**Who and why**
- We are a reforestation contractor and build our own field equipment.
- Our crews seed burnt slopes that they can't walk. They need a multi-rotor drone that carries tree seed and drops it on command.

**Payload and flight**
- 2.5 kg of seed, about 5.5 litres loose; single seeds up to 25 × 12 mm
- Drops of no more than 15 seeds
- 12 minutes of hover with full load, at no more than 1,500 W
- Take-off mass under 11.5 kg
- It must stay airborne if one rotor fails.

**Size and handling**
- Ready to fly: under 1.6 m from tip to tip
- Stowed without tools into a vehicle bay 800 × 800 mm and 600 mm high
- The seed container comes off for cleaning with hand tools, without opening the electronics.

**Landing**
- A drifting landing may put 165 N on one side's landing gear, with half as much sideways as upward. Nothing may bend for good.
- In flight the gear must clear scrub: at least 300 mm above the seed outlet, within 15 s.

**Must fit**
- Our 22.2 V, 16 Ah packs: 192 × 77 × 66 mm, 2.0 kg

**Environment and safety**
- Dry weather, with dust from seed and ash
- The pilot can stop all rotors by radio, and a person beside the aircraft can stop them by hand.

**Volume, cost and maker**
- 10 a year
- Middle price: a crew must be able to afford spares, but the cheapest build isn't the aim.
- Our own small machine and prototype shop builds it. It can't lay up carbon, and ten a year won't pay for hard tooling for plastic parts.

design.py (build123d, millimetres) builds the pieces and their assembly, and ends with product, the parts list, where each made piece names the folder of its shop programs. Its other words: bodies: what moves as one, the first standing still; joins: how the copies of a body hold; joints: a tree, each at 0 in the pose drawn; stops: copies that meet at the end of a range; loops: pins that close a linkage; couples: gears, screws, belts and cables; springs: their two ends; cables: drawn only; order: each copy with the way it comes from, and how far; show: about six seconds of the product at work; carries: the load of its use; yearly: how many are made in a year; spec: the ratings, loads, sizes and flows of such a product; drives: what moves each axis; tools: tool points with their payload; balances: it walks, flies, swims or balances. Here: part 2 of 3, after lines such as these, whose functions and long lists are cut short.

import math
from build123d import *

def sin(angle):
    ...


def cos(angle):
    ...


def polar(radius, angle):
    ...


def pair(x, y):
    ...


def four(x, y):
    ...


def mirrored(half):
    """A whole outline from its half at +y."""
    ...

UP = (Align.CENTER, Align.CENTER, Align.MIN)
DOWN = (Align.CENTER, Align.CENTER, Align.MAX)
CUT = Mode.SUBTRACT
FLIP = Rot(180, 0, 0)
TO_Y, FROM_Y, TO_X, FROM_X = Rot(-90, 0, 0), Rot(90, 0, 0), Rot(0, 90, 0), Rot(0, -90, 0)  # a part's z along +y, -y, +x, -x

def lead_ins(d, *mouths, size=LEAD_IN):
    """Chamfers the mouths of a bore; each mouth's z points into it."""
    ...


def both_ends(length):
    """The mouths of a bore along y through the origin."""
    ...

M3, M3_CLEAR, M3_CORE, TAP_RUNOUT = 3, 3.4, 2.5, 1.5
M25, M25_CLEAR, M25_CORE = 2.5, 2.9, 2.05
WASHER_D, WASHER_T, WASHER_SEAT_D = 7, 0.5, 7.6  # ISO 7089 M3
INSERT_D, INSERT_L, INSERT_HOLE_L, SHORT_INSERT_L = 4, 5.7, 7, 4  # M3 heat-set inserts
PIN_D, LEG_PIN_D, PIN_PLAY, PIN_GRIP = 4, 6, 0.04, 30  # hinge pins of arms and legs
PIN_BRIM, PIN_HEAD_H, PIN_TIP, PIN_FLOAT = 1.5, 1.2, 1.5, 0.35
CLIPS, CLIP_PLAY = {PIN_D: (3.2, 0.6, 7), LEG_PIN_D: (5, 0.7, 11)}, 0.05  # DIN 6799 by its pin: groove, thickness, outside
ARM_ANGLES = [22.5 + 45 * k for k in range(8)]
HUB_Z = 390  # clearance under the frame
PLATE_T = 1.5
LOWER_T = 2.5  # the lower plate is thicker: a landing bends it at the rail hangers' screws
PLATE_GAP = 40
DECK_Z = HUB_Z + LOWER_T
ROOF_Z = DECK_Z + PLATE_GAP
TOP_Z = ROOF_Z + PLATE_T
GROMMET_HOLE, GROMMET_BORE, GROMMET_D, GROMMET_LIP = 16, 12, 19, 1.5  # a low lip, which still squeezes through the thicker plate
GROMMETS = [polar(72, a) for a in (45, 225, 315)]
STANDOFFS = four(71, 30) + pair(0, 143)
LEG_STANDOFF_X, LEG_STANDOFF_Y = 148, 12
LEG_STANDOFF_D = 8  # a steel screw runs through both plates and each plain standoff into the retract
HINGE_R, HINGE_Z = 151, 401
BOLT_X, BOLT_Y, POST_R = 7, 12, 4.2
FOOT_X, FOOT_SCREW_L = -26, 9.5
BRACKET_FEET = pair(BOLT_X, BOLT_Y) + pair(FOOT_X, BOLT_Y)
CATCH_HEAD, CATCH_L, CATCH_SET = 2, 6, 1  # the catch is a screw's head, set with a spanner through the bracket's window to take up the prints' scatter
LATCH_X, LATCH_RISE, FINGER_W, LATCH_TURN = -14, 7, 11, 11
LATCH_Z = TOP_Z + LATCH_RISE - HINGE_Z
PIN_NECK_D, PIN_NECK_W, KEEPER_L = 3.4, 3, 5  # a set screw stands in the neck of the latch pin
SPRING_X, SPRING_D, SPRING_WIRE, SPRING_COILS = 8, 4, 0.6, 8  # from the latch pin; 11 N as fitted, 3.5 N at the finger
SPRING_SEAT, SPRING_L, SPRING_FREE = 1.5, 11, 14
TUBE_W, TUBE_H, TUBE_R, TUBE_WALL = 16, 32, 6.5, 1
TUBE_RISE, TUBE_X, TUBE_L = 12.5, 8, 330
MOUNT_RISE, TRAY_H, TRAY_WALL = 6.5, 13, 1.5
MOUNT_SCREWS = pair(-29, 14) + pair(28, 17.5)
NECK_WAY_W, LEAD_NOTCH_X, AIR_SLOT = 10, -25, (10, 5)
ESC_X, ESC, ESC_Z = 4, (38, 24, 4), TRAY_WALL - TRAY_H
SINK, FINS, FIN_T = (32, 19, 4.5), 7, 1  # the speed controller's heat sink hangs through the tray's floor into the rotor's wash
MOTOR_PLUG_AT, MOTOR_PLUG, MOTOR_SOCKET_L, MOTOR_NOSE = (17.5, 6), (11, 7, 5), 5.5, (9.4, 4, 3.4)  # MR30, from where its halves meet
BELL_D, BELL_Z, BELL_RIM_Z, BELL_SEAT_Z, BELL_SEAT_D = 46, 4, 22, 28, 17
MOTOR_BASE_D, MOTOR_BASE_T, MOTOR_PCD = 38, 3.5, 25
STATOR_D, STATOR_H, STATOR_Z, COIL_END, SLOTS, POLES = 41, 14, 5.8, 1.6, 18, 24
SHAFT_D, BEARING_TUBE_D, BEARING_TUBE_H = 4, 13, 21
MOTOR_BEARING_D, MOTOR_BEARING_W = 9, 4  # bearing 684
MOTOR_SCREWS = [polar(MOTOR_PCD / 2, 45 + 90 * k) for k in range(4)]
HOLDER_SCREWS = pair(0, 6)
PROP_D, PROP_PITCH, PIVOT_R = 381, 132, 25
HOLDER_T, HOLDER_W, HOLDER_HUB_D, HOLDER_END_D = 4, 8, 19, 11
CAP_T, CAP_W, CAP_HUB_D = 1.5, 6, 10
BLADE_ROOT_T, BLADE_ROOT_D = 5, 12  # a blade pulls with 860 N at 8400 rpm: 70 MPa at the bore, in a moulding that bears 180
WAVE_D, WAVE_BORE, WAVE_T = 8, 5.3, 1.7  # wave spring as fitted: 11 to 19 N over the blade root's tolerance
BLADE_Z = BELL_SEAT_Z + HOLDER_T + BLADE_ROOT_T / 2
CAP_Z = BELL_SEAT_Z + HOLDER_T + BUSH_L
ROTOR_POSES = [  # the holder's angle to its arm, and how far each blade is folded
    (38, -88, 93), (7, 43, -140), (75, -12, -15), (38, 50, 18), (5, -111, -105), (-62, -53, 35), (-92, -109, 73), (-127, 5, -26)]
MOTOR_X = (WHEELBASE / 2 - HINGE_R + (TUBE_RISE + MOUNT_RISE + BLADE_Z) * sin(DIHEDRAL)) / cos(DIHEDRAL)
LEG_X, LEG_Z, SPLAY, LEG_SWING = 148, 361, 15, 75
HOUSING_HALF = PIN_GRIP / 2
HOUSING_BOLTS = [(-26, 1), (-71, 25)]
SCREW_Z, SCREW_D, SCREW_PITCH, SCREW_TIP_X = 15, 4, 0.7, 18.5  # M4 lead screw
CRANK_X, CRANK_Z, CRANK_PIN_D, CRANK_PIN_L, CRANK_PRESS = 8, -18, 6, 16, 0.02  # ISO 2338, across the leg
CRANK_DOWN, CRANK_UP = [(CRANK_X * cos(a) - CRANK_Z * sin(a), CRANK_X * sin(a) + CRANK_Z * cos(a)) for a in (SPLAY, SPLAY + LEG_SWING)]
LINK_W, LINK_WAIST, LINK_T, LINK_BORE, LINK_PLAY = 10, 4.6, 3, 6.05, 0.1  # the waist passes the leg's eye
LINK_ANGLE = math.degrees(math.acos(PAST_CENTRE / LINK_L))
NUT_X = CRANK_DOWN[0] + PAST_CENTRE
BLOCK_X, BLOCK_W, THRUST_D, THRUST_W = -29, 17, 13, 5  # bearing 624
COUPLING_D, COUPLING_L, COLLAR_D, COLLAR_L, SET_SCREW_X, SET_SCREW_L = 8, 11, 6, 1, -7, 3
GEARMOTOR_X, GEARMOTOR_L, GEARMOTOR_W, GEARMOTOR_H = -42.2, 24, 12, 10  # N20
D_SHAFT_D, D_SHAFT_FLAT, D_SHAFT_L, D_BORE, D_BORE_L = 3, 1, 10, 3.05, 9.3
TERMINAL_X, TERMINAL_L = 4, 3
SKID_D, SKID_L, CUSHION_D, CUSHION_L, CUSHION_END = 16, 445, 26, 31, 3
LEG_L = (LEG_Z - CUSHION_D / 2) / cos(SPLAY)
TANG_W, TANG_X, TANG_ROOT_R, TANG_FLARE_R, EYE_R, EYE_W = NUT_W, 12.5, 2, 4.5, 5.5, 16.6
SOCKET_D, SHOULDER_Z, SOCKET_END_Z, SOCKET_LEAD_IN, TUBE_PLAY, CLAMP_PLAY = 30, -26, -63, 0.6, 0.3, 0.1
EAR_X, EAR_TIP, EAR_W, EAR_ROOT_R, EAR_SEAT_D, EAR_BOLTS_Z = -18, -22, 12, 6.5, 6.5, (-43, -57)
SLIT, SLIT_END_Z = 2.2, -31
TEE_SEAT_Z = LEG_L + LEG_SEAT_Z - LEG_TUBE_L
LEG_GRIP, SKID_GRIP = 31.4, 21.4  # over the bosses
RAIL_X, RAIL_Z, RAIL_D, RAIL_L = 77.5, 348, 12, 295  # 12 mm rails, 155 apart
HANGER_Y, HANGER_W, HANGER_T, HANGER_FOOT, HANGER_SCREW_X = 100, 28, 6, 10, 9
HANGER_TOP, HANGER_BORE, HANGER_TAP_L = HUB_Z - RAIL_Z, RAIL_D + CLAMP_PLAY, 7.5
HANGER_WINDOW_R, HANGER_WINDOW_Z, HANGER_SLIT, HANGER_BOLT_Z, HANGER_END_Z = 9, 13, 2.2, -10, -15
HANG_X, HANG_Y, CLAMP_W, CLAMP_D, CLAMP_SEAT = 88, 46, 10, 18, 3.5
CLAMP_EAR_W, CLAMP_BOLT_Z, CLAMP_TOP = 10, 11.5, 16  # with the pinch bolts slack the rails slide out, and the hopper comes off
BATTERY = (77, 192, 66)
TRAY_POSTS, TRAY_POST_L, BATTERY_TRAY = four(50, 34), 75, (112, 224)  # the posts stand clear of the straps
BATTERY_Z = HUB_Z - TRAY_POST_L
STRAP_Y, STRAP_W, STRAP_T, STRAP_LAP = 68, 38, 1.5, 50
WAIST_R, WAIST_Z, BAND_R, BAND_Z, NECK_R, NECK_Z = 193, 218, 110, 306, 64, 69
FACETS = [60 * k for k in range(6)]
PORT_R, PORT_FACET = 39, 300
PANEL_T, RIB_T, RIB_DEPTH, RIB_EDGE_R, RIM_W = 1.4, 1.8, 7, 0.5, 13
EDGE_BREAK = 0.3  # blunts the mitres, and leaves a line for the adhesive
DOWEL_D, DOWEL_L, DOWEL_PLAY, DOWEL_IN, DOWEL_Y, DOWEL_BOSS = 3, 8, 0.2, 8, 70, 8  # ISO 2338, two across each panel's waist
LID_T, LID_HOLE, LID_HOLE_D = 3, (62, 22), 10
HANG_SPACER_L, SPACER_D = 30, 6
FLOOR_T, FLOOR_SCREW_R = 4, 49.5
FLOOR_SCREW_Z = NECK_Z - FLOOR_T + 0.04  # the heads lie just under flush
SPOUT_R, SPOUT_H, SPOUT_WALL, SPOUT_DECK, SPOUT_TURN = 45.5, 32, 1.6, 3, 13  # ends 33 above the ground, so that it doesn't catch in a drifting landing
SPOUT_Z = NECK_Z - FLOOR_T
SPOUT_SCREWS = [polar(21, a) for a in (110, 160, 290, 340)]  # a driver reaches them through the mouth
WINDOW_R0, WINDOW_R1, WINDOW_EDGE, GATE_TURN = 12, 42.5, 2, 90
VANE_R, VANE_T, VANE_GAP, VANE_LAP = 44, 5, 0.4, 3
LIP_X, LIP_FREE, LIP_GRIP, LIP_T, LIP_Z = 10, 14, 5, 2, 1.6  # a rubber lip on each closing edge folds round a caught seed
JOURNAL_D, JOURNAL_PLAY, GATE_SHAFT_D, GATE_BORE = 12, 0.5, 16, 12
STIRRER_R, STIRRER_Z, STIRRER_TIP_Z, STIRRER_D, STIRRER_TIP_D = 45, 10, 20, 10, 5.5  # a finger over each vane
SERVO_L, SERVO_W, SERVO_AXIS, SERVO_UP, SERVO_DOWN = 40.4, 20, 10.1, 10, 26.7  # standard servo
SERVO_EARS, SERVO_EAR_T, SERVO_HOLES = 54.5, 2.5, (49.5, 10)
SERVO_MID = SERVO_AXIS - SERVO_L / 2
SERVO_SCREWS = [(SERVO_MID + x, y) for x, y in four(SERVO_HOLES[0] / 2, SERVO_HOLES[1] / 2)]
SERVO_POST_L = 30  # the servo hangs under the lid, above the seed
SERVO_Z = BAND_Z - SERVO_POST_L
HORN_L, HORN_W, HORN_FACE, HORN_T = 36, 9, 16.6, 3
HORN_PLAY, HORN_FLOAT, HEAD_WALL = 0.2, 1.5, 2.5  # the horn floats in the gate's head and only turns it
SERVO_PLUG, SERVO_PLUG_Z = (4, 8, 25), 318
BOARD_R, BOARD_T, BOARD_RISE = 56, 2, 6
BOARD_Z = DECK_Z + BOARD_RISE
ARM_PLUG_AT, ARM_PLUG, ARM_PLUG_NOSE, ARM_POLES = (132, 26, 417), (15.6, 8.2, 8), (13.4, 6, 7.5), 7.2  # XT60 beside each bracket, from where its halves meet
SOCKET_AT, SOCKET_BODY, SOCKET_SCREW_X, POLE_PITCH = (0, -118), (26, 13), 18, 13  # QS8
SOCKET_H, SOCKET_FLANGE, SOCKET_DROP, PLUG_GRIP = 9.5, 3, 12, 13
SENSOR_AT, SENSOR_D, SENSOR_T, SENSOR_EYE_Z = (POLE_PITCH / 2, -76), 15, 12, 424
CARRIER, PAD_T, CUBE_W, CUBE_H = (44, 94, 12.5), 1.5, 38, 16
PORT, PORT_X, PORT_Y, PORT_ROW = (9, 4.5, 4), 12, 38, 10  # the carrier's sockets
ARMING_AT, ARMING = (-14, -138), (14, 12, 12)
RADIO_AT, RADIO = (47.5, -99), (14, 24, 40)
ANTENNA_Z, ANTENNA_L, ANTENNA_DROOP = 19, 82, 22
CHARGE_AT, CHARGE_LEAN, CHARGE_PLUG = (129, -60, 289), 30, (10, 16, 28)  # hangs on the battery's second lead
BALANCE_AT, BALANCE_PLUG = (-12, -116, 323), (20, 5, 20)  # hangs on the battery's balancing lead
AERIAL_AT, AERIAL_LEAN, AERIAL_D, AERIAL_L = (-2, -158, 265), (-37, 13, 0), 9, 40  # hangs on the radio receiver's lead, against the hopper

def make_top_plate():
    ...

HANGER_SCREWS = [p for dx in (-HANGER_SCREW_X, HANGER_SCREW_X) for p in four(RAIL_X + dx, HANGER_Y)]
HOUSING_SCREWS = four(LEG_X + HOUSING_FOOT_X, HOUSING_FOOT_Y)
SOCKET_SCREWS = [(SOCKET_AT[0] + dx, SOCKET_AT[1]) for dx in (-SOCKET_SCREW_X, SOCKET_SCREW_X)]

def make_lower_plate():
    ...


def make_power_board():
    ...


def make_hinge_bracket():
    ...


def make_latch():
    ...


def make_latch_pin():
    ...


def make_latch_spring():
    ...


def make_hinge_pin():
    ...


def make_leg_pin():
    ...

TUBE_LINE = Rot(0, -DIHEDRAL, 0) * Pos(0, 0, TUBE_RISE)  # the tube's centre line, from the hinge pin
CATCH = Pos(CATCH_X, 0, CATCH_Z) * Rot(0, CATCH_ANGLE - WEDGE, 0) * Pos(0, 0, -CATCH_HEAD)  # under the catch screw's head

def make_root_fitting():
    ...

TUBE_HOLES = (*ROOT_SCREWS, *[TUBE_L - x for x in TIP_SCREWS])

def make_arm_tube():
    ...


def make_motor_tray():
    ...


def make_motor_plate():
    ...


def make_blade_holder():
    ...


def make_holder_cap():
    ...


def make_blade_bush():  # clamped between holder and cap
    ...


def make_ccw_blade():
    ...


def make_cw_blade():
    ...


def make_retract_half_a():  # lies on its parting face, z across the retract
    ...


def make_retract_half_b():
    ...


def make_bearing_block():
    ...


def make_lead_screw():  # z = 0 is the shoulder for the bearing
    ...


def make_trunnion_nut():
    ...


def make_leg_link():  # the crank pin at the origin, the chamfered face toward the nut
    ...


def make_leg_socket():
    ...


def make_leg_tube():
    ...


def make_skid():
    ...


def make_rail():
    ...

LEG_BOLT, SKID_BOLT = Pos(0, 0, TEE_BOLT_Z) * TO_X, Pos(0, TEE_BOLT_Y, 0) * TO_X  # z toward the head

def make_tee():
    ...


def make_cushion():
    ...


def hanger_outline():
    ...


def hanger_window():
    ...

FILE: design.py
def make_rail_hanger():
    outline, arch = hanger_outline(), hanger_window()
    with BuildPart() as hanger:
        extrude(outline, HANGER_T)
        extrude(arch, HANGER_T, mode=CUT)
        Hole(HANGER_BORE / 2)
        lead_ins(HANGER_BORE, Pos(0, 0, HANGER_T) * FLIP)
        with Locations((0, HANGER_WINDOW_Z)):  # slit right up to the window, whose sides flex
            Box(HANGER_SLIT, HANGER_WINDOW_Z - HANGER_END_Z, HANGER_T, align=(Align.CENTER, Align.MAX, Align.MIN), mode=CUT)
        with Locations(Plane.YZ), Locations((HANGER_BOLT_Z, HANGER_T / 2)):
            Hole(M3_CLEAR / 2)
        with Locations(*[Location((x, HANGER_TOP, HANGER_T / 2), (-90, 0, 0)) for x in (-HANGER_SCREW_X, HANGER_SCREW_X)]):
            Hole(M3 / 2, HANGER_TAP_L)
            Hole(M3_CORE / 2, HANGER_TAP_L + TAP_RUNOUT)
    return hanger.part


CLAMP_FOOT_Z = BAND_Z + HANG_SPACER_L - RAIL_Z


def make_rail_clamp():
    reach = HANG_X - RAIL_X
    with BuildPart() as clamp:
        with BuildSketch(Plane.XZ):
            Circle(CLAMP_D / 2)
            Polygon((0, CLAMP_FOOT_Z), (reach + 4, CLAMP_FOOT_Z), (reach + 4, CLAMP_SEAT), (0, CLAMP_SEAT), align=None)
            RectangleRounded(CLAMP_EAR_W, CLAMP_TOP, 1, align=(Align.CENTER, Align.MIN))
            Circle((RAIL_D + CLAMP_PLAY) / 2, mode=CUT)
            Rectangle(SLIT, CLAMP_TOP, align=(Align.CENTER, Align.MIN), mode=CUT)
        extrude(amount=CLAMP_W / 2, both=True)
        lead_ins(RAIL_D, *both_ends(CLAMP_W), size=0.5)
        with Locations((reach, 0, CLAMP_SEAT)):
            Hole(M3_CLEAR / 2)
            Cylinder(WASHER_SEAT_D / 2, CLAMP_D, align=UP, mode=CUT)
        with Locations(Plane.YZ), Locations((0, CLAMP_BOLT_Z)):
            Hole(M3_CLEAR / 2)
    return clamp.part


def make_battery_tray():
    with BuildPart() as tray:
        with BuildSketch():
            RectangleRounded(*BATTERY_TRAY, 8)
            with GridLocations(0, 66, 1, 3):
                RectangleRounded(BATTERY[0] - 19, 54, 8, mode=CUT)
            with Locations(*four((BATTERY[0] + STRAP_T) / 2 + 0.5, STRAP_Y)):
                RectangleRounded(STRAP_T + 1.5, STRAP_W + 2, 1, mode=CUT)
            with Locations(*TRAY_POSTS):
                Circle(M3_CLEAR / 2, mode=CUT)
        extrude(amount=PLATE_T)
    return tray.part


def make_battery_pad():
    with BuildPart() as pad:
        with BuildSketch():
            RectangleRounded(BATTERY[0], BATTERY[1], 3)
        extrude(amount=PAD_T)
    return pad.part


def apothem(radius):
    return radius * cos(30)


def panel_place(radius, z):
    """Where the panel that faces +x lies. Its outer face is its z = 0, and its origin the middle of the waist's edge."""
    along = Vector(apothem(radius - WAIST_R), 0, z - WAIST_Z).normalized()
    inward = Vector(-abs(along.Z), 0, math.copysign(along.X, WAIST_Z - z))
    return Plane((apothem(WAIST_R), 0, WAIST_Z), along, inward).location


def facet_slab(radius, z, inset, depth, rim, side):
    """A mitred slab of one facet, in its panel's coordinates: from inset to depth behind the outer face, less a rim at the ends and a strip at each mitre."""
    own = panel_place(radius, z).inverse()
    run = apothem(radius - WAIST_R) / abs(z - WAIST_Z)
    slant, way = math.hypot(1, run), math.copysign(1, z - WAIST_Z)
    faces = []
    for height in (rim, abs(z - WAIST_Z) - rim):
        x0, x1 = (apothem(WAIST_R) + run * height - d * slant for d in (inset, depth))
        with BuildSketch(Plane(own * Pos(0, 0, WAIST_Z + way * height))) as level:
            Polygon(*mirrored([(x, (x * sin(30) - side) / cos(30)) for x in (x0, x1)]), align=None)
        faces.append(level.sketch)
    with BuildPart() as slab:
        loft(faces, ruled=True)
    return slab.part


DOWELS = pair(apothem(WAIST_R) - DOWEL_IN, DOWEL_Y)


def panel_blank(radius, z):
    """A facet with a rib along each edge, two dowel holes in its waist, and its knife edges blunted."""
    own, way = panel_place(radius, z).inverse(), math.copysign(1, z - WAIST_Z)
    run, deep = apothem(WAIST_R - radius) / abs(z - WAIST_Z), DOWEL_L / 2 + 0.5
    slab, recess = facet_slab(radius, z, 0, RIB_DEPTH, 0, 0), facet_slab(radius, z, PANEL_T, RIB_DEPTH + 1, RIB_T, RIB_T)
    length = math.hypot(apothem(WAIST_R - radius), z - WAIST_Z)
    with BuildPart() as blank:
        add(slab)
        add(recess, mode=CUT)
        fillet(blank.faces().sort_by(Axis.Z)[-1].inner_wires()[0].edges(), RIB_EDGE_R)
        for x, y in DOWELS:
            for height in (0, deep + 1.5):
                with BuildSketch(Plane(own * Pos(x - DOWEL_BOSS / 2, y, WAIST_Z + way * height))):
                    Rectangle(DOWEL_IN + DOWEL_BOSS / 2 - run * height - 1, DOWEL_BOSS, align=(Align.MIN, Align.CENTER))
            loft(ruled=True)
        with Locations(*[own * Pos(x, y, WAIST_Z) for x, y in DOWELS]):
            Cylinder((DOWEL_D + DOWEL_PLAY) / 2, 2 * deep, mode=CUT)
        with BuildSketch():
            Polygon(*mirrored([(0, WAIST_R / 2), (1.1 * length, (1.1 * radius - 0.1 * WAIST_R) / 2)]), align=None)
            offset(amount=-EDGE_BREAK)
        extrude(amount=2 * RIB_DEPTH, both=True, mode=Mode.INTERSECT)
    return blank.part


def band_panel(port):
    own, blank = panel_place(BAND_R, BAND_Z).inverse(), panel_blank(BAND_R, BAND_Z)
    x0, x1, corner = apothem(BAND_R) - PANEL_T, apothem(BAND_R) - RIM_W, math.tan(math.radians(30))
    with BuildPart() as panel:
        add(blank)
        with BuildSketch(Plane(own * Pos(0, 0, BAND_Z))):  # rim under the lid
            Polygon(*mirrored([(x0, x0 * corner), (x1, x1 * corner)]), align=None)
        extrude(amount=-RIB_T)
        run = apothem(WAIST_R - BAND_R) / (BAND_Z - WAIST_Z)
        for side in (-1, 1):  # corner blocks for the inserts
            for drop in (0, INSERT_HOLE_L + 1.5):
                with BuildSketch(Plane(own * Pos(0, 0, BAND_Z - drop))):
                    x = x0 + run * drop
                    Polygon((x, side * (HANG_Y - 5)), (x, side * x * corner), (x1, side * x1 * corner), (x1, side * (HANG_Y - 5)), align=None)
            loft(ruled=True)
        with Locations(*[own * Pos(x, y, BAND_Z) for x, y in pair(HANG_X, HANG_Y)]):
            Hole(INSERT_D / 2, INSERT_HOLE_L)
        if port:
            Hole(PORT_R)
    return panel.part


def make_band_panel():
    return band_panel(False)


def make_port_panel():
    return band_panel(True)


def make_funnel_panel():
    own, blank = panel_place(NECK_R, NECK_Z).inverse(), panel_blank(NECK_R, NECK_Z)
    run = apothem(WAIST_R - NECK_R) / (WAIST_Z - NECK_Z)
    with BuildPart() as panel:
        add(blank)
        for rise in (0, INSERT_HOLE_L):  # lug for the floor's insert
            with BuildSketch(Plane(own * Pos(0, 0, NECK_Z + rise))):
                Polygon(*mirrored([(apothem(NECK_R) + run * rise - 1, 5), (FLOOR_SCREW_R - 4.5, 5)]), align=None)
        loft(ruled=True)
        with Locations(own * Pos(FLOOR_SCREW_R, 0, NECK_Z)):
            Cylinder(INSERT_D / 2, INSERT_HOLE_L, align=UP, mode=CUT)
    return panel.part


LID_SCREWS = [(x * cos(a) - y * sin(a), x * sin(a) + y * cos(a)) for a in FACETS for x, y in pair(HANG_X, HANG_Y)]
HANG_POINTS = four(HANG_X, HANG_Y)


def make_hopper_lid():
    with BuildPart() as lid:
        with BuildSketch():
            RegularPolygon(BAND_R, 6, rotation=30)
            with Locations(*LID_SCREWS, *SERVO_SCREWS):
                Circle(M3_CLEAR / 2, mode=CUT)
            with Locations(*HANG_POINTS):
                Circle(SPACER_D / 2 + 0.2, mode=CUT)  # the spacers stand on the inserts, not on the wood
            with Locations(LID_HOLE):
                Circle(LID_HOLE_D / 2, mode=CUT)  # the servo's lead and plug
        extrude(amount=LID_T)
    return lid.part


def gate_windows():
    with BuildSketch() as windows:
        with PolarLocations(0, 2), Locations((WINDOW_EDGE, WINDOW_EDGE)):
            Rectangle(WINDOW_R1, WINDOW_R1, align=(Align.MIN, Align.MIN))
        Circle(WINDOW_R1, mode=Mode.INTERSECT)
        Circle(WINDOW_R0, mode=CUT)
        fillet(windows.vertices(), 2)
    return windows.sketch


def make_hopper_floor():  # z = 0 is its top
    windows = gate_windows()
    with BuildPart() as floor:
        with BuildSketch():
            RegularPolygon(NECK_R, 6, rotation=30)
            add(windows, mode=CUT)
            Circle(JOURNAL_D / 2, mode=CUT)
            with Locations(*SPOUT_SCREWS):
                Circle(INSERT_D / 2, mode=CUT)
        extrude(amount=-FLOOR_T)
        lead_ins(JOURNAL_D, FLIP, size=0.8)
        with Locations(*[Location((*polar(FLOOR_SCREW_R, a), -FLOOR_T), (180, 0, 0)) for a in FACETS]):
            CounterSinkHole(M3_CLEAR / 2, 6.8 / 2, FLOOR_T, 90)
    return floor.part


VANE_EDGE = WINDOW_EDGE - VANE_LAP
HORN_Z = SERVO_Z - HORN_FACE - NECK_Z  # the horn's underside, from the floor


def make_gate_lip():
    with BuildPart() as lip:
        with BuildSketch():
            with Locations((LIP_X, VANE_EDGE)):
                Rectangle(VANE_R, LIP_FREE + LIP_GRIP, align=(Align.MIN, Align.MIN))
            Circle(VANE_R, mode=Mode.INTERSECT)
        extrude(amount=LIP_T)
    return lip.part


def make_gate():  # z = 0 rests on the floor
    pocket, top = (HORN_L + HORN_PLAY, HORN_W + HORN_PLAY), HORN_Z + HORN_T + HORN_FLOAT / 2
    rise = STIRRER_TIP_Z - STIRRER_Z
    with BuildPart() as gate:
        with BuildSketch(Plane.XY.offset(VANE_GAP)):
            with PolarLocations(0, 2), Locations((VANE_EDGE, VANE_EDGE)):
                Rectangle(2 * VANE_R, 2 * VANE_R, align=(Align.MIN, Align.MIN))
            with PolarLocations(0, 2), Locations((LIP_X, VANE_EDGE)):
                Rectangle(VANE_R, LIP_FREE, align=(Align.MIN, Align.MIN), mode=CUT)
            Circle(VANE_R, mode=Mode.INTERSECT)
            Circle(LIP_X)
        extrude(amount=VANE_T)
        with BuildSketch(Plane.XY.offset(LIP_Z)), PolarLocations(0, 2), Locations((LIP_X, VANE_EDGE)):  # slots for the lips
            Rectangle(VANE_R, LIP_FREE + LIP_GRIP, align=(Align.MIN, Align.MIN))
        extrude(amount=LIP_T, mode=CUT)
        with BuildSketch(Plane.XZ):  # journal and shaft
            r = (JOURNAL_D - JOURNAL_PLAY) / 2
            Polygon((0, 0.5 - FLOOR_T), (r - 0.8, 0.5 - FLOOR_T), (r, 1.3 - FLOOR_T), (r, 0), (GATE_SHAFT_D / 2, 0), (GATE_SHAFT_D / 2, HORN_Z), (0, HORN_Z), align=None)
        revolve(axis=Axis.Z)
        with PolarLocations(0, 2, 45), Locations(Pos(0, 0, STIRRER_Z) * Rot(0, math.degrees(math.atan2(STIRRER_R, rise)), 0)):
            Cone(STIRRER_D / 2, STIRRER_TIP_D / 2, math.hypot(STIRRER_R, rise), align=UP)
        with BuildSketch(Plane.XY.offset(top)):  # head
            SlotOverall(*[size + 2 * HEAD_WALL for size in pocket], rotation=90)
        extrude(amount=HORN_Z - HORN_FLOAT - 2 * HEAD_WALL - top)
        with BuildSketch(Plane.XY.offset(top)):
            SlotOverall(*pocket, rotation=90)
        extrude(amount=HORN_Z - HORN_FLOAT - top, mode=CUT)
        chamfer(gate.faces().sort_by(Axis.Z)[-1].inner_wires()[0].edges(), 0.7)
        Hole(GATE_BORE / 4)
        with Locations((0, 0, 2 * STIRRER_Z)):
            Cylinder(GATE_BORE / 2, top, align=UP, mode=CUT)
    return gate.part


def make_spout():  # z = 0 is its top
    windows = gate_windows()
    taper = (NECK_R - SPOUT_R) / SPOUT_H
    wall = SPOUT_WALL * math.hypot(1, taper * cos(30)) / cos(30)
    with BuildPart() as spout:
        for z in (0, -SPOUT_H):
            with BuildSketch(Plane.XY.offset(z)):
                RegularPolygon(NECK_R + taper * z, 6, rotation=30 + SPOUT_TURN)
        loft(ruled=True)
        for z in (-SPOUT_DECK, -SPOUT_H):
            with BuildSketch(Plane.XY.offset(z)):
                RegularPolygon(NECK_R + taper * z - wall, 6, rotation=30 + SPOUT_TURN)
        loft(ruled=True, mode=CUT)
        with BuildSketch(Plane.XY.offset(-SPOUT_H)):  # a blunt lip
            RegularPolygon(SPOUT_R - wall + 2 * EDGE_BREAK, 6, rotation=30 + SPOUT_TURN)
        extrude(amount=5, mode=CUT)
        with BuildSketch():
            add(windows)
            Circle(JOURNAL_D / 2)  # lets dust fall out of the gate's journal
            with Locations(*SPOUT_SCREWS):
                Circle(M3_CLEAR / 2)
        extrude(amount=-SPOUT_DECK, mode=CUT)
    return spout.part


# ======================================================================== Bought units
def make_motor_base():
    with BuildPart() as base:
        with BuildSketch():
            Circle(MOTOR_BASE_D / 2)
            with PolarLocations(MOTOR_PCD / 2, 4):
                SlotOverall(*AIR_SLOT, rotation=90, mode=CUT)
            with Locations(*MOTOR_SCREWS):
                Circle(M3 / 2, mode=CUT)
        extrude(amount=MOTOR_BASE_T)
        Cylinder(BEARING_TUBE_D / 2, BEARING_TUBE_H, align=UP)
        Hole(MOTOR_BEARING_D / 2 - 1)
        with Locations((0, 0, 0), (0, 0, BEARING_TUBE_H - MOTOR_BEARING_W)):
            Cylinder(MOTOR_BEARING_D / 2, MOTOR_BEARING_W, align=UP, mode=CUT)
    return base.part


def make_motor_stator():
    with BuildPart() as stator:
        with BuildSketch(Plane.XY.offset(STATOR_Z)):
            Circle(STATOR_D / 2)
            Circle(BEARING_TUBE_D / 2, mode=CUT)
            with PolarLocations(16, SLOTS, 180 / SLOTS):
                Rectangle(11, 0.8, mode=CUT)
        extrude(amount=STATOR_H)
        with BuildSketch(Plane.XY.offset(STATOR_Z - COIL_END)):  # the coils' ends
            with PolarLocations(0, SLOTS):
                Polygon(*mirrored([(11, 1.3), (19, 2.7)]), align=None)
        extrude(amount=STATOR_H + 2 * COIL_END)
    return stator.part


def make_motor_bearing():
    return ring(MOTOR_BEARING_D, SHAFT_D + 0.04, MOTOR_BEARING_W)


def make_motor_bell():
    r, seat = BELL_D / 2, BELL_SEAT_D / 2
    with BuildPart() as bell:
        with BuildSketch(Plane.XZ):
            Polygon((r - 1, BELL_Z), (r, BELL_Z), (r, BELL_RIM_Z - 3), (r - 0.3, BELL_RIM_Z - 2.7), (r, BELL_RIM_Z - 2.4), (r, BELL_RIM_Z), (r - 1.2, BELL_RIM_Z + 1.2),
                    (seat, BELL_SEAT_Z - 1.5), (seat, BELL_SEAT_Z), (SHAFT_D / 2, BELL_SEAT_Z), (SHAFT_D / 2, BEARING_TUBE_H + 0.2), (3, BEARING_TUBE_H + 0.2),
                    (4, BELL_SEAT_Z - 5), (seat, BELL_SEAT_Z - 5), (seat + 1, BELL_SEAT_Z - 4), (r - 1, BELL_RIM_Z - 0.4), align=None)
        revolve(axis=Axis.Z)
        with BuildSketch(Plane.XY.offset(BELL_RIM_Z - 1)):  # windows between four forked spokes
            with PolarLocations(15.4, 4, 45):
                Ellipse(6.2, 8.4)
            with PolarLocations(18.6, 4):
                Circle(3)
        extrude(amount=BELL_SEAT_Z, mode=CUT)
        with Locations(*[(x, y, BELL_SEAT_Z) for x, y in HOLDER_SCREWS]):
            Hole(M3 / 2, 6)
    return bell.part


def make_motor_magnets():
    with BuildPart() as magnets:
        with BuildSketch(Plane.XY.offset(STATOR_Z)):
            Circle(BELL_D / 2 - 1)
            Circle(STATOR_D / 2 + 0.25, mode=CUT)
            with PolarLocations(STATOR_D / 2, POLES):
                Rectangle(2.4, 0.8, mode=CUT)
        extrude(amount=STATOR_H)
    return magnets.part


def make_motor_shaft():
    with BuildPart() as shaft:
        with Locations((0, 0, -1.4)):
            Cylinder(SHAFT_D / 2, BELL_SEAT_Z + 5.4, align=UP)
        chamfer(shaft.edges().filter_by(GeomType.CIRCLE), 0.3)
        with Locations((0, 0, -0.1)):
            Cylinder(3.3, 0.6, align=DOWN)  # circlip
    return shaft.part


def case(size, corner=2, edge=0.6):
    with BuildPart() as box:
        with BuildSketch():
            RectangleRounded(size[0], size[1], corner)
        extrude(amount=size[2])
        chamfer(box.faces().sort_by(Axis.Z)[-1].edges(), edge)
    return box.part


MOTOR_PLUG_PLACE = Pos(*MOTOR_PLUG_AT, ESC[2] + MOTOR_PLUG[2] / 2)  # on the speed controller, from the motor's axis


def make_speed_controller():  # x = 0 under the motor's shaft
    with BuildPart() as esc:
        with BuildSketch(), Locations((ESC_X, 0)):
            RectangleRounded(*ESC[:2], 1)
        extrude(amount=ESC[2])
        with Locations((ESC_X, 0)):
            Box(*SINK[:2], FIN_T, align=DOWN)
            with GridLocations(0, (SINK[1] - FIN_T) / (FINS - 1), 1, FINS):
                Box(SINK[0], FIN_T, SINK[2], align=DOWN)
        with Locations(MOTOR_PLUG_PLACE):  # the motor's socket
            Box(MOTOR_PLUG[0], MOTOR_SOCKET_L, MOTOR_PLUG[2], align=(Align.CENTER, Align.MIN, Align.CENTER))
            Box(*MOTOR_NOSE, align=(Align.CENTER, Align.MIN, Align.CENTER), mode=CUT)
    return esc.part


def make_motor_plug():  # y = 0 meets the socket's mouth
    with BuildPart() as plug:
        Box(*MOTOR_PLUG, align=(Align.CENTER, Align.MAX, Align.CENTER))
        chamfer(plug.edges().filter_by(Axis.Y), 0.6)
        Box(MOTOR_NOSE[0], MOTOR_NOSE[1] - 0.3, MOTOR_NOSE[2] + 0.04, align=(Align.CENTER, Align.MIN, Align.CENTER))
    return plug.part


def keyed(width, height):
    """An XT60's section: two corners are cut off."""
    with BuildSketch() as section:
        Rectangle(width, height)
        chamfer(section.vertices().group_by(Axis.X)[0], height / 3)
    return section.sketch


def make_arm_socket():  # z = 0 meets the plug's mouth
    body, nose = keyed(*ARM_PLUG[:2]), keyed(*ARM_PLUG_NOSE[:2])
    with BuildPart() as socket:
        extrude(body, -ARM_PLUG[2])
        extrude(nose, ARM_PLUG_NOSE[2])
    return socket.part


def make_arm_plug():
    body, mouth = keyed(*ARM_PLUG[:2]), keyed(ARM_PLUG_NOSE[0], ARM_PLUG_NOSE[1] - 0.04)
    with BuildPart() as plug:
        extrude(body, 2 * ARM_PLUG[2])
        extrude(mouth, ARM_PLUG[2], mode=CUT)
    return plug.part


def make_aerial():  # z = 0 is its lead's end
    with BuildPart() as aerial:
        with BuildSketch(Plane.XZ):
            Polygon((0, 0), (1.5, 0), (AERIAL_D / 2, -8), (AERIAL_D / 2, 1 - AERIAL_L), (AERIAL_D / 2 - 1, -AERIAL_L), (0, -AERIAL_L), align=None)
        revolve(axis=Axis.Z)
    return aerial.part


def make_gear_motor():
    gears = 9
    with BuildPart() as motor:
        Box(GEARMOTOR_W, GEARMOTOR_H, 1.5, align=DOWN)
        with Locations((0, 0, 1 - gears)):
            Box(GEARMOTOR_W, GEARMOTOR_H, 1, align=DOWN)
        with Locations((4.9, -3.9, -0.5), (-4.9, 3.9, -0.5)):
            Cylinder(1, gears - 1, align=DOWN)  # posts between the plates
        with Locations((-1.8, -1.8, 0.8 - gears)):
            Cylinder(2.9, 3.2, align=UP)  # a middle gear
        Cylinder(2, 0.8, align=UP)
        Cylinder(D_SHAFT_D / 2 + 0.03, 4, mode=CUT)
        with GridLocations(9, 0, 2, 1):
            Cylinder(0.8, 4, mode=CUT)
        with BuildSketch(Plane.XY.offset(-gears)):
            Circle(GEARMOTOR_W / 2)
            Rectangle(GEARMOTOR_W + 1, GEARMOTOR_H, mode=Mode.INTERSECT)
        extrude(amount=gears - GEARMOTOR_L)
        with Locations((0, 0, -GEARMOTOR_L)):
            Cylinder(2.5, 1, align=DOWN)
            with GridLocations(2 * TERMINAL_X, 0, 2, 1):
                Box(0.4, 1.8, TERMINAL_L, align=DOWN)
    return motor.part


def make_gear_motor_shaft():
    with BuildPart() as shaft:
        with Locations((0, 0, -4.5)):
            Cylinder(D_SHAFT_D / 2, D_SHAFT_L + 4.5, align=UP)
        with Locations((0, D_SHAFT_FLAT, 1)):
            Box(D_SHAFT_D, D_SHAFT_D, D_SHAFT_L, align=(Align.CENTER, Align.MIN, Align.MIN), mode=CUT)
        with BuildSketch(Plane.XY.offset(-4.5)):  # the last gear
            Circle(3.3)
            with PolarLocations(3.5, 22):
                Rectangle(0.9, 0.5)
        extrude(amount=2.8)
    return shaft.part


def make_servo_case():
    with BuildPart() as servo:
        with BuildSketch(Plane.XY.offset(-SERVO_DOWN)):
            with Locations((SERVO_MID, 0)):
                RectangleRounded(SERVO_L, SERVO_W, 1)
        extrude(amount=SERVO_DOWN + SERVO_UP)
        with BuildSketch():
            with Locations((SERVO_MID, 0)):
                RectangleRounded(SERVO_EARS, SERVO_W, 1.6)
            with Locations(*SERVO_SCREWS):
                Circle(2.2, mode=CUT)
        extrude(amount=SERVO_EAR_T)
        with Locations((0, 0, SERVO_UP)):
            Cylinder(6.5, 1.6, align=UP)
            Cylinder(3.1, 4, mode=CUT)
    return servo.part


def make_servo_horn():  # the output spline with its double-arm horn
    with BuildPart() as horn:
        with BuildSketch(Plane.XY.offset(HORN_FACE)):
            SlotOverall(HORN_L, HORN_W, rotation=90)
        extrude(amount=-HORN_T)
        with Locations((0, 0, HORN_FACE)):
            Cylinder(4.2, 4.5, align=DOWN)
            Cylinder(3, HORN_FACE - SERVO_UP + 1.9, align=DOWN)
            Cylinder(2.7, 1.5, align=UP)
    return horn.part


def make_battery():
    with BuildPart() as pack:
        Box(*BATTERY, align=UP)
        fillet(pack.edges(), 3)
    return pack.part

def make_battery_strap():
    stack = PLATE_T + PAD_T + BATTERY[2]
    with BuildPart() as strap:
        with BuildSketch(Plane.XZ):
            with Locations((0, stack / 2 - PLATE_T)):
                RectangleRounded(BATTERY[0] + 2 * STRAP_T, stack + 2 * STRAP_T, 2)
                Rectangle(BATTERY[0], stack, mode=CUT)
            with Locations((-BATTERY[0] / 2 - STRAP_T, stack - 3)):  # its end closes on the side
                Rectangle(STRAP_T, STRAP_LAP, align=(Align.MAX, Align.MAX))
        extrude(amount=STRAP_W / 2, both=True)
    return strap.part


def make_battery_socket():  # z = 0 is the flange's seat
    with BuildPart() as socket:
        with BuildSketch():
            SlotCenterToCenter(2 * SOCKET_SCREW_X, 8)
            with GridLocations(2 * SOCKET_SCREW_X, 0, 2, 1):
                Circle(1.6, mode=CUT)
        extrude(amount=SOCKET_FLANGE)
        with BuildSketch(Plane.XY.offset(SOCKET_H)):
            RectangleRounded(*SOCKET_BODY, 2)
        extrude(amount=-SOCKET_H - SOCKET_DROP)
        with BuildSketch(Plane.XY.offset(-2)):
            RectangleRounded(SOCKET_BODY[0] - 2, SOCKET_BODY[1] - 2, 1)
            with Locations((SOCKET_BODY[0] / 2, SOCKET_BODY[1] / 2)):
                Rectangle(6, 6, rotation=45, mode=CUT)  # key
        extrude(amount=-10, mode=CUT)
    return socket.part


def make_battery_plug():  # z = 0 meets the socket's mouth
    with BuildPart() as plug:
        with BuildSketch():
            RectangleRounded(SOCKET_BODY[0] - 2, SOCKET_BODY[1] - 1.96, 1)
            with Locations((SOCKET_BODY[0] / 2, SOCKET_BODY[1] / 2)):
                Rectangle(6, 6, rotation=45, mode=CUT)
        extrude(amount=9.5)
        with BuildSketch():
            RectangleRounded(*SOCKET_BODY, 2)
        extrude(amount=-PLUG_GRIP)
    return plug.part


def make_current_sensor():
    with BuildPart() as sensor:
        with BuildSketch(Plane.XZ):
            Rectangle(SENSOR_D, SENSOR_EYE_Z - DECK_Z, align=(Align.CENTER, Align.MIN))
            with Locations((0, SENSOR_EYE_Z - DECK_Z)):
                Circle(SENSOR_D / 2)
                Circle(4.5, mode=CUT)
        extrude(amount=SENSOR_T / 2, both=True)
    return sensor.part


def make_controller_carrier():
    blank = case(CARRIER, 5, 1.5)
    with BuildPart() as carrier:
        add(blank)
        with Locations(*[(x, y, CARRIER[2]) for x, y in pair(0, PORT_Y - PORT_ROW / 2)]), GridLocations(PORT_X, PORT_ROW, 3, 2):
            Box(*PORT, align=DOWN, mode=CUT)
    return carrier.part


def make_controller_cube():
    return case((CUBE_W, CUBE_W, CUBE_H), 1, 0.6)


def make_arming_switch():
    blank = case(ARMING)
    with BuildPart() as switch:
        add(blank)
        with Locations(Location((0, -ARMING[1] / 2, ARMING[2] / 2), (90, 0, 0))):
            Cylinder(3.5, 3, align=UP)
    return switch.part


def make_telemetry_radio():  # with its rod antenna on an elbow
    blank = case(RADIO)
    elbow = (0, -RADIO[1] / 2 - 12, ANTENNA_Z)
    with BuildPart() as radio:
        add(blank)
        with Locations(Location(elbow, (-90, 0, 0))):
            Cylinder(3.5, 13, align=UP)
        with Locations(elbow):
            Sphere(4.5)
        with Locations(Location(elbow, (0, -90 - ANTENNA_DROOP, 0))):
            Cylinder(3, ANTENNA_L - 20, align=UP)
            with Locations((0, 0, ANTENNA_L - 28)):
                Cylinder(4.2, 28, align=UP)
    return radio.part


# ======================================================================== Standard parts
def ring(outside, bore, height):
    with BuildPart() as part:
        Cylinder(outside / 2, height, align=UP)
        Hole(bore / 2)
    return part.part


def screw(d, length, head, key, tip=0.3):
    """head: its outline (radius, height) from the bearing face up; key: the hexagon socket across flats."""
    top = head[-1][1]
    with BuildPart() as part:
        with BuildSketch(Plane.XZ):
            Polygon((0, -length), (max(d / 2 - tip, 0.2), -length), (d / 2, tip - length), *([] if head[0][0] == d / 2 else [(d / 2, 0)]), *head, (0, top), align=None)
        revolve(axis=Axis.Z)
        with BuildSketch(Plane.XY.offset(top)):
            RegularPolygon(key / 2, 6, major_radius=False)
        extrude(amount=-1, mode=CUT)
    return part.part


def button_screw(length, d=M3):  # ISO 7380
    r, height, key = {M25: (2.35, 1.4, 1.5), M3: (2.85, 1.65, 2)}[d]
    return screw(d, length, [(r, 0), (r, 0.18 * height), (0.8 * r, 0.67 * height), (0.45 * r, height)], key)


def cap_screw(length, d=M3):  # ISO 4762
    r = {M25: 2.25, M3: 2.75}[d]
    return screw(d, length, [(r, 0), (r, d - 0.3), (r - 0.3, d)], d - 0.5)


def hexagon_screw(length):  # ISO 4017 M3
    with BuildPart() as part:
        with BuildSketch():
            RegularPolygon(2.75, 6, major_radius=False, rotation=30)
        extrude(amount=CATCH_HEAD)
        Cone(2.75 + CATCH_HEAD, 2.75, CATCH_HEAD, align=UP, mode=Mode.INTERSECT)
        Cylinder(M3 / 2, length, align=DOWN)
        chamfer(part.edges().sort_by(Axis.Z)[0], 0.36)
    return part.part


def dowel(d, length):  # ISO 2338
    with BuildPart() as part:
        Cylinder(d / 2, length, align=UP)
        chamfer(part.edges().filter_by(GeomType.CIRCLE), d / 10)
    return part.part


def countersunk_screw(length):  # ISO 10642 M3
    return screw(M3, length, [(1.5, -1.86), (3.36, 0)], 2)


def tapping_screw(d, length):
    return screw(d, length, [(0.95 * d, 0), (0.95 * d, 0.48 * d), (0.62 * d, 0.83 * d)], 0.65 * d, 0.8 * d)


def lock_nut(d):  # ISO 10511
    flats, height, collar = {M25: (5, 2, 2.75), M3: (5.5, 2.4, 4), SCREW_D: (7, 3.2, 5)}[d]
    with BuildPart() as nut:
        with BuildSketch():
            RegularPolygon(flats / 2, 6, major_radius=False)
        extrude(amount=height)
        Cone(flats / 2 - 0.1, flats / 2 + height / math.tan(math.radians(30)), height, align=UP, mode=Mode.INTERSECT)
        Cylinder(flats / 2 - 0.3, collar, align=UP)
        Hole(d / 2)
    return nut.part


def standoff(length):
    with BuildPart() as part:
        with BuildSketch():
            RegularPolygon(2.75, 6, major_radius=False)
        extrude(amount=length)
        with Locations((0, 0, length)):
            Hole(M3 / 2, 8)
        Cylinder(M3 / 2, 8, align=UP, mode=CUT)
    return part.part


def e_clip(pin_d):  # DIN 6799
    groove, thick, outside = CLIPS[pin_d]
    with BuildPart() as clip:
        with BuildSketch():
            Circle(outside / 2)
            Circle(groove / 2, mode=CUT)
            Polygon(*mirrored([(0, 0.42 * groove), (0.6 * groove, 0.42 * groove), (0.6 * outside, 0.75 * groove)]), align=None, mode=CUT)
        extrude(amount=thick)
    return clip.part


def heat_insert(length):
    with BuildPart() as insert:
        Cylinder(INSERT_D / 2, length, align=DOWN)
        Hole(M3 / 2)
    return insert.part


def set_screw(d, length):  # ISO 4026
    with BuildPart() as part:
        Cylinder(d / 2, length, align=DOWN)
        chamfer(part.edges().sort_by(Axis.Z)[0], 0.12 * d)
        with BuildSketch():
            RegularPolygon(d / 4, 6, major_radius=False)
        extrude(amount=-1.5, mode=CUT)
    return part.part


def make_grommet():  # z = 0 is the plate's top
    with BuildPart() as grommet:
        with Locations((0, 0, GROMMET_LIP / 2), (0, 0, -LOWER_T - GROMMET_LIP / 2)):
            Cylinder(GROMMET_D / 2, GROMMET_LIP)
        fillet(grommet.edges().filter_by(GeomType.CIRCLE), 0.4 * GROMMET_LIP)
        Cylinder(GROMMET_HOLE / 2, LOWER_T, align=DOWN)
        Hole(GROMMET_BORE / 2)
    return grommet.part


# ======================================================================== Places
SPOKES = [Rot(0, 0, a) for a in ARM_ANGLES]
HINGES = [s * Pos(HINGE_R, 0, HINGE_Z) for s in SPOKES]
LATCHES = [h * Pos(LATCH_X, 0, LATCH_Z) for h in HINGES]
TUBES = [h * TUBE_LINE * Pos(TUBE_X, 0, 0) for h in HINGES]
MOTORS = [h * TUBE_LINE * Pos(MOTOR_X, 0, MOUNT_RISE) for h in HINGES]
ROTORS = [m * Rot(0, 0, pose[0]) for m, pose in zip(MOTORS, ROTOR_POSES)]
PIVOTS = [r * Rot(0, 0, turn) * Pos(PIVOT_R, 0, BLADE_Z) for r in ROTORS for turn in (0, 180)]
FOLDS = [fold for pose in ROTOR_POSES for fold in pose[1:]]
BLADES = [p * Rot(0, 0, fold) for p, fold in zip(PIVOTS, FOLDS)]
CCW, CW, ORANGE = (0, 2, 4, 6), (1, 3, 5, 7), (1, 2)  # arms by their number less one
BLACK = [k for k in range(8) if k not in ORANGE]
RETRACTS = [Rot(0, 0, a) * Pos(LEG_X, 0, LEG_Z) for a in (0, 180)]
SCREWS = [r * Pos(BLOCK_X, 0, SCREW_Z) * TO_X for r in RETRACTS]
GEARMOTORS = [r * Pos(GEARMOTOR_X, 0, SCREW_Z) * TO_X for r in RETRACTS]
LEGS = [r * Rot(0, -SPLAY, 0) for r in RETRACTS]
TEES = [leg * Pos(0, 0, -LEG_L) for leg in LEGS]
SKID_ENDS = SKID_L / 2 + CUSHION_END - CUSHION_L
HANGERS = [Pos(x, y, RAIL_Z) * Rot(0, 0, 0 if x > 0 else 180) for x, y in four(RAIL_X, HANGER_Y)]
CLAMPS = [Pos(x, y, RAIL_Z) * Rot(0, 0, 0 if x > 0 else 180) for x, y in four(RAIL_X, HANG_Y)]
SERVO = Pos(0, 0, SERVO_Z) * FLIP
LINKS = [r * Pos(CRANK_DOWN[0], side * (TANG_W / 2 + LINK_PLAY + LINK_T), CRANK_DOWN[1]) * Rot(90 * side, 0, side * LINK_ANGLE) for r in RETRACTS for side in (-1, 1)]
LOOP_SIDES = [1, -1, 1, -1, 1, -1, -1, -1]  # the side of its bracket on which each arm's plug lies
ARM_PLUGS = [s * Pos(ARM_PLUG_AT[0], side * ARM_PLUG_AT[1], ARM_PLUG_AT[2]) * FROM_X * Rot(0, 0, 90) for s, side in zip(SPOKES, LOOP_SIDES)]
CHARGE = Pos(*CHARGE_AT) * Rot(0, 180 - CHARGE_LEAN, 0)
AERIAL = Location(AERIAL_AT, AERIAL_LEAN)


def at(points, z):
    return [Pos(x, y, z) for x, y in points]


if __name__ == "__main__":
    bracket, latch, spring, pin, root, tube = make_hinge_bracket(), make_latch(), make_latch_spring(), make_hinge_pin(), make_root_fitting(), make_arm_tube()
    tray, motor_plate, holder, cap, ccw_blade, cw_blade = make_motor_tray(), make_motor_plate(), make_blade_holder(), make_holder_cap(), make_ccw_blade(), make_cw_blade()
    base, stator, bearing, bell, magnets, shaft = make_motor_base(), make_motor_stator(), make_motor_bearing(), make_motor_bell(), make_motor_magnets(), make_motor_shaft()
    half_a, half_b, block, lead_screw, nut, link = make_retract_half_a(), make_retract_half_b(), make_bearing_block(), make_lead_screw(), make_trunnion_nut(), make_leg_link()
    socket, leg_pin, leg_tube, tee, skid, cushion = make_leg_socket(), make_leg_pin(), make_leg_tube(), make_tee(), make_skid(), make_cushion()
    hanger, rail, clamp, band, funnel, lip = make_rail_hanger(), make_rail(), make_rail_clamp(), make_band_panel(), make_funnel_panel(), make_gate_lip()
    esc, gear_motor, gear_shaft, strap = make_speed_controller(), make_gear_motor(), make_gear_motor_shaft(), make_battery_strap()
    motor_plug, arm_socket, arm_plug, latch_pin, bush, grommet = make_motor_plug(), make_arm_socket(), make_arm_plug(), make_latch_pin(), make_blade_bush(), make_grommet()
    clip, leg_clip, insert, short_insert = e_clip(PIN_D), e_clip(LEG_PIN_D), heat_insert(INSERT_L), heat_insert(SHORT_INSERT_L)
    button = {length: button_screw(length) for length in (5, 6, 8, 10, 12, 16, 25, 35)}
    leg_bolt, skid_bolt, cap_6, cap_12, cap_50 = cap_screw(35, M25), button_screw(25, M25), cap_screw(6), cap_screw(12), cap_screw(50)
    sunk_10, grub, keeper, catch = countersunk_screw(10), set_screw(M3, SET_SCREW_L), set_screw(M25, KEEPER_L), hexagon_screw(CATCH_L)
    tapping_22, tapping_29, nut_3, nut_25, nut_4 = tapping_screw(2.2, 6.5), tapping_screw(2.9, FOOT_SCREW_L), lock_nut(M3), lock_nut(M25), lock_nut(SCREW_D)
    post_30, post_40, leg_post, post_75 = standoff(SERVO_POST_L), standoff(PLATE_GAP), ring(LEG_STANDOFF_D, 3.2, PLATE_GAP), standoff(TRAY_POST_L)
    washer, wave_washer, crank_pin, waist_dowel = ring(WASHER_D, 3.2, WASHER_T), ring(WAVE_D, WAVE_BORE, WAVE_T), dowel(CRANK_PIN_D, CRANK_PIN_L), dowel(DOWEL_D, DOWEL_L)
    board_spacer, hang_spacer = ring(SPACER_D, 3.2, BOARD_RISE), ring(SPACER_D, 3.2, HANG_SPACER_L)
    outer_ring, inner_ring = ring(THRUST_D, 7.1, THRUST_W), ring(6.9, SCREW_D, THRUST_W)
    band_place, funnel_place = panel_place(BAND_R, BAND_Z), panel_place(NECK_R, NECK_Z)
    leg_standoffs = four(LEG_STANDOFF_X, LEG_STANDOFF_Y)
    lid_points = [p for p in LID_SCREWS if abs(p[0]) < HANG_X - 1]

    assembly = Compound(children=[
        Pos(0, 0, HUB_Z) * make_lower_plate(),  # Lower plate-1
        Pos(0, 0, ROOF_Z) * make_top_plate(),  # Top plate-1
        *[p * grommet for p in at(GROMMETS, DECK_Z)],  # Grommet
        *[p * post_40 for p in at(STANDOFFS, DECK_Z)],  # Standoff
        *[p * FLIP * button[8] for p in at(STANDOFFS, HUB_Z)],  # Standoff screw
        *[p * leg_post for p in at(leg_standoffs, DECK_Z)],  # Leg standoff
        *[p * cap_50 for p in at(leg_standoffs, TOP_Z)],  # Tie screw
        *[p * button[8] for p in at(STANDOFFS, TOP_Z)],  # Top screw
        *[h * bracket for h in HINGES],  # Hinge bracket
        *[s * Pos(HINGE_R + x, y, HUB_Z) * FLIP * tapping_29 for s in SPOKES for x, y in BRACKET_FEET],  # Bracket screw
        *[s * Pos(HINGE_R + x, y, ROOF_Z) * insert for s in SPOKES for x, y in pair(BOLT_X, BOLT_Y)],  # Bracket insert
        *[s * Pos(HINGE_R + x, y, TOP_Z) * button[8] for s in SPOKES for x, y in pair(BOLT_X, BOLT_Y)],  # Rim screw
        *[h * Pos(0, -PIN_GRIP / 2, 0) * FROM_Y * pin for h in HINGES],  # Hinge pin
        *[h * Pos(0, PIN_GRIP / 2 + PIN_FLOAT + 0.02, 0) * TO_Y * Rot(0, 0, 90) * clip for h in HINGES],  # Hinge clip
        *[p * latch for p in LATCHES],  # Latch
        *[p * TO_Y * latch_pin for p in LATCHES],  # Latch pin
        *[p * Pos(0, 0, PIN_NECK_D / 2 + KEEPER_L) * keeper for p in LATCHES],  # Latch screw
        *[h * Pos(LATCH_X + SPRING_X, 0, ROOF_Z - SPRING_SEAT - HINGE_Z) * spring for h in HINGES],  # Latch spring
        *[h * root for h in HINGES],  # Root fitting
        *[h * CATCH * catch for h in HINGES],  # Catch screw
        *[t * tube for t in TUBES],  # Arm tube
        *[t * Pos(x, 0, 0) * side * Pos(0, 0, TUBE_W / 2) * tapping_22 for t in TUBES for side in (TO_Y, FROM_Y) for x in TUBE_HOLES],  # Tube screw
        *[MOTORS[k] * tray for k in BLACK],  # Black tray
        *[MOTORS[k] * tray for k in ORANGE],  # Orange tray
        *[m * p * insert for m in MOTORS for p in at(MOUNT_SCREWS, -PLATE_T)],  # Tray insert
        *[m * Pos(0, 0, ESC_Z) * esc for m in MOTORS],  # Speed controller
        *[m * Pos(0, 0, ESC_Z) * MOTOR_PLUG_PLACE * motor_plug for m in MOTORS],  # Motor plug
        *[m * Pos(0, 0, -PLATE_T) * motor_plate for m in MOTORS],  # Motor plate
        *[m * p * cap_6 for m in MOTORS for p in at(MOUNT_SCREWS, 0)],  # Mount screw
        *[m * p * FLIP * button[5] for m in MOTORS for p in at(MOTOR_SCREWS, -PLATE_T)],  # Motor screw
        *[m * base for m in MOTORS],  # Motor base
        *[m * stator for m in MOTORS],  # Motor stator
        *[m * Pos(0, 0, z) * bearing for m in MOTORS for z in (0, BEARING_TUBE_H - MOTOR_BEARING_W)],  # Motor bearing
        *[r * bell for r in ROTORS],  # Motor bell
        *[r * magnets for r in ROTORS],  # Motor magnets
        *[r * shaft for r in ROTORS],  # Motor shaft
        *[ROTORS[k] * Pos(0, 0, BELL_SEAT_Z) * holder for k in CCW],  # Black holder
        *[ROTORS[k] * Pos(0, 0, BELL_SEAT_Z) * holder for k in CW],  # Red holder
        *[r * p * button[8] for r in ROTORS for p in at(HOLDER_SCREWS, BELL_SEAT_Z + HOLDER_T)],  # Holder screw
        *[ROTORS[k] * Pos(0, 0, CAP_Z) * cap for k in CCW],  # Black cap
        *[ROTORS[k] * Pos(0, 0, CAP_Z) * cap for k in CW],  # Red cap
        *[p * Pos(0, 0, -BLADE_ROOT_T / 2) * bush for p in PIVOTS],  # Blade bush
        *[p * Pos(0, 0, BLADE_ROOT_T / 2) * wave_washer for p in PIVOTS],  # Blade washer
        *[p * Pos(0, 0, CAP_Z + CAP_T - BLADE_Z) * button[12] for p in PIVOTS],  # Blade screw
        *[BLADES[2 * k + i] * ccw_blade for k in CCW for i in (0, 1)],  # CCW blade
        *[BLADES[2 * k + i] * cw_blade for k in CW for i in (0, 1)],  # CW blade
        *[r * FROM_Y * half_a for r in RETRACTS],  # Retract half A
        *[r * FROM_Y * half_b for r in RETRACTS],  # Retract half B
        *[r * Pos(x, -HOUSING_HALF, z) * FROM_Y * button[35] for r in RETRACTS for x, z in HOUSING_BOLTS],  # Retract bolt
        *[r * Pos(x, HOUSING_HALF, z) * TO_Y * nut_3 for r in RETRACTS for x, z in HOUSING_BOLTS],  # Retract nut
        *[p * button[6] for p in at(HOUSING_SCREWS, DECK_Z)],  # Retract screw
        *[g * gear_motor for g in GEARMOTORS],  # Gear motor
        *[g * gear_shaft for g in GEARMOTORS],  # Gear motor shaft
        *[s * lead_screw for s in SCREWS],  # Lead screw
        *[s * Pos(0, D_SHAFT_FLAT + SET_SCREW_L, SET_SCREW_X) * TO_Y * grub for s in SCREWS],  # Set screw
        *[s * block for s in SCREWS],  # Bearing block
        *[s * outer_ring for s in SCREWS],  # Thrust bearing outer
        *[s * inner_ring for s in SCREWS],  # Thrust bearing inner
        *[s * Pos(0, 0, THRUST_W) * nut_4 for s in SCREWS],  # Thrust nut
        *[r * Pos(NUT_X, 0, SCREW_Z) * FROM_Y * nut for r in RETRACTS],  # Trunnion nut
        *[p * link for p in LINKS],  # Leg link
        *[leg * Pos(CRANK_X, -CRANK_PIN_L / 2, CRANK_Z) * TO_Y * crank_pin for leg in LEGS],  # Crank pin
        *[r * Pos(0, -PIN_GRIP / 2, 0) * FROM_Y * leg_pin for r in RETRACTS],  # Leg pin
        *[r * Pos(0, PIN_GRIP / 2 + PIN_FLOAT + 0.02, 0) * TO_Y * Rot(0, 0, -90) * leg_clip for r in RETRACTS],  # Leg clip
        *[leg * socket for leg in LEGS],  # Leg socket
        *[leg * Pos(EAR_X, -EAR_W / 2, z) * FROM_Y * cap_12 for leg in LEGS for z in EAR_BOLTS_Z],  # Socket bolt
        *[t * Pos(0, 0, TEE_SEAT_Z) * leg_tube for t in TEES],  # Leg tube
        *[t * tee for t in TEES],  # Tee
        *[t * Pos(0, -SKID_L / 2, 0) * TO_Y * skid for t in TEES],  # Skid
        *[t * LEG_BOLT * Pos(0, 0, LEG_GRIP / 2) * leg_bolt for t in TEES],  # Leg bolt
        *[t * SKID_BOLT * Pos(0, 0, SKID_GRIP / 2) * skid_bolt for t in TEES],  # Skid bolt
        *[t * bolt * FLIP * Pos(0, 0, grip / 2) * nut_25 for t in TEES for bolt, grip in ((LEG_BOLT, LEG_GRIP), (SKID_BOLT, SKID_GRIP))],  # Tee nut
        *[t * end * Pos(0, 0, SKID_ENDS) * cushion for t, end in zip(TEES, (TO_Y, FROM_Y))],  # Red cushion
        *[t * end * Pos(0, 0, SKID_ENDS) * cushion for t, end in zip(TEES, (FROM_Y, TO_Y))],  # Black cushion
        *[h * Pos(0, HANGER_T / 2, 0) * FROM_Y * hanger for h in HANGERS],  # Rail hanger
        *[p * button[8] for p in at(HANGER_SCREWS, DECK_Z)],  # Hanger screw
        *[h * Pos(HANGER_FOOT, 0, HANGER_BOLT_Z) * TO_X * button[25] for h in HANGERS],  # Hanger bolt
        *[h * Pos(-HANGER_FOOT, 0, HANGER_BOLT_Z) * FROM_X * nut_3 for h in HANGERS],  # Hanger nut
        *[Pos(x, -RAIL_L / 2, RAIL_Z) * TO_Y * rail for x in (RAIL_X, -RAIL_X)],  # Rail
        *[c * clamp for c in CLAMPS],  # Rail clamp
        *[c * Pos(CLAMP_EAR_W / 2, 0, CLAMP_BOLT_Z) * TO_X * button[16] for c in CLAMPS],  # Clamp bolt
        *[c * Pos(-CLAMP_EAR_W / 2, 0, CLAMP_BOLT_Z) * FROM_X * nut_3 for c in CLAMPS],  # Clamp nut
        *[p * hang_spacer for p in at(HANG_POINTS, BAND_Z)],  # Hopper spacer
        *[p * washer for p in at(HANG_POINTS, RAIL_Z + CLAMP_SEAT)],  # Hopper washer
        *[p * cap_50 for p in at(HANG_POINTS, RAIL_Z + CLAMP_SEAT + WASHER_T)],  # Hopper bolt
        Pos(0, 0, BAND_Z) * make_hopper_lid(),  # Hopper lid-1
        *[p * button[8] for p in at(lid_points, BAND_Z + LID_T)],  # Lid screw
        *[p * insert for p in at(LID_SCREWS, BAND_Z)],  # Band insert
        *[Rot(0, 0, a) * band_place * band for a in FACETS if a != PORT_FACET],  # Band panel
        Rot(0, 0, PORT_FACET) * band_place * make_port_panel(),  # Port panel-1
        *[Rot(0, 0, a) * funnel_place * funnel for a in FACETS],  # Funnel panel
        *[Rot(0, 0, a) * p * waist_dowel for a in FACETS for p in at(DOWELS, WAIST_Z - DOWEL_L / 2)],  # Waist dowel
        Pos(0, 0, NECK_Z) * make_hopper_floor(),  # Hopper floor-1
        *[Pos(*polar(FLOOR_SCREW_R, a), NECK_Z) * FLIP * insert for a in FACETS],  # Floor insert
        *[Pos(*polar(FLOOR_SCREW_R, a), FLOOR_SCREW_Z) * FLIP * sunk_10 for a in FACETS],  # Floor screw
        SERVO * make_servo_case(),  # Servo case-1
        SERVO * make_servo_horn(),  # Servo horn-1
        *[p * post_30 for p in at(SERVO_SCREWS, SERVO_Z)],  # Servo post
        *[p * button[8] for p in at(SERVO_SCREWS, BAND_Z + LID_T)],  # Servo post screw
        *[p * FLIP * washer for p in at(SERVO_SCREWS, SERVO_Z - SERVO_EAR_T)],  # Servo washer
        *[p * FLIP * button[8] for p in at(SERVO_SCREWS, SERVO_Z - SERVO_EAR_T - WASHER_T)],  # Servo screw
        Pos(*LID_HOLE, SERVO_PLUG_Z) * case(SERVO_PLUG, 0.5, 0.3),  # Servo plug-1
        Pos(0, 0, NECK_Z) * make_gate(),  # Gate-1
        *[Rot(0, 0, a) * Pos(0, 0, NECK_Z + LIP_Z) * lip for a in (0, 180)],  # Gate lip
        Pos(0, 0, SPOUT_Z) * make_spout(),  # Spout-1
        *[p * FLIP * short_insert for p in at(SPOUT_SCREWS, SPOUT_Z)],  # Spout insert
        *[p * FLIP * button[6] for p in at(SPOUT_SCREWS, SPOUT_Z - SPOUT_DECK)],  # Spout screw
        Pos(0, 0, BATTERY_Z - PLATE_T) * make_battery_tray(),  # Battery tray-1
        *[p * post_75 for p in at(TRAY_POSTS, BATTERY_Z)],  # Tray post
        *[p * button[8] for p in at(TRAY_POSTS, DECK_Z)],  # Post top screw
        *[p * FLIP * button[8] for p in at(TRAY_POSTS, BATTERY_Z - PLATE_T)],  # Post bottom screw
        Pos(0, 0, BATTERY_Z) * make_battery_pad(),  # Battery pad-1
        Pos(0, 0, BATTERY_Z + PAD_T) * make_battery(),  # Battery-1
        *[p * strap for p in at(pair(0, STRAP_Y), BATTERY_Z)],  # Battery strap
        Pos(*SOCKET_AT, DECK_Z) * make_battery_socket(),  # Battery socket-1
        *[p * button[10] for p in at(SOCKET_SCREWS, DECK_Z + SOCKET_FLANGE)],  # Connector screw
        *[p * FLIP * nut_3 for p in at(SOCKET_SCREWS, HUB_Z)],  # Connector nut
        Pos(*SOCKET_AT, DECK_Z - SOCKET_DROP) * make_battery_plug(),  # Battery plug-1
        CHARGE * case(CHARGE_PLUG),  # Charge plug-1
        Pos(*BALANCE_AT) * FLIP * case(BALANCE_PLUG, 0.5, 0.3),  # Balance plug-1
        Pos(0, 0, BOARD_Z) * make_power_board(),  # Power board-1
        *[p * arm_socket for p in ARM_PLUGS],  # Arm socket
        *[p * arm_plug for p in ARM_PLUGS],  # Arm plug
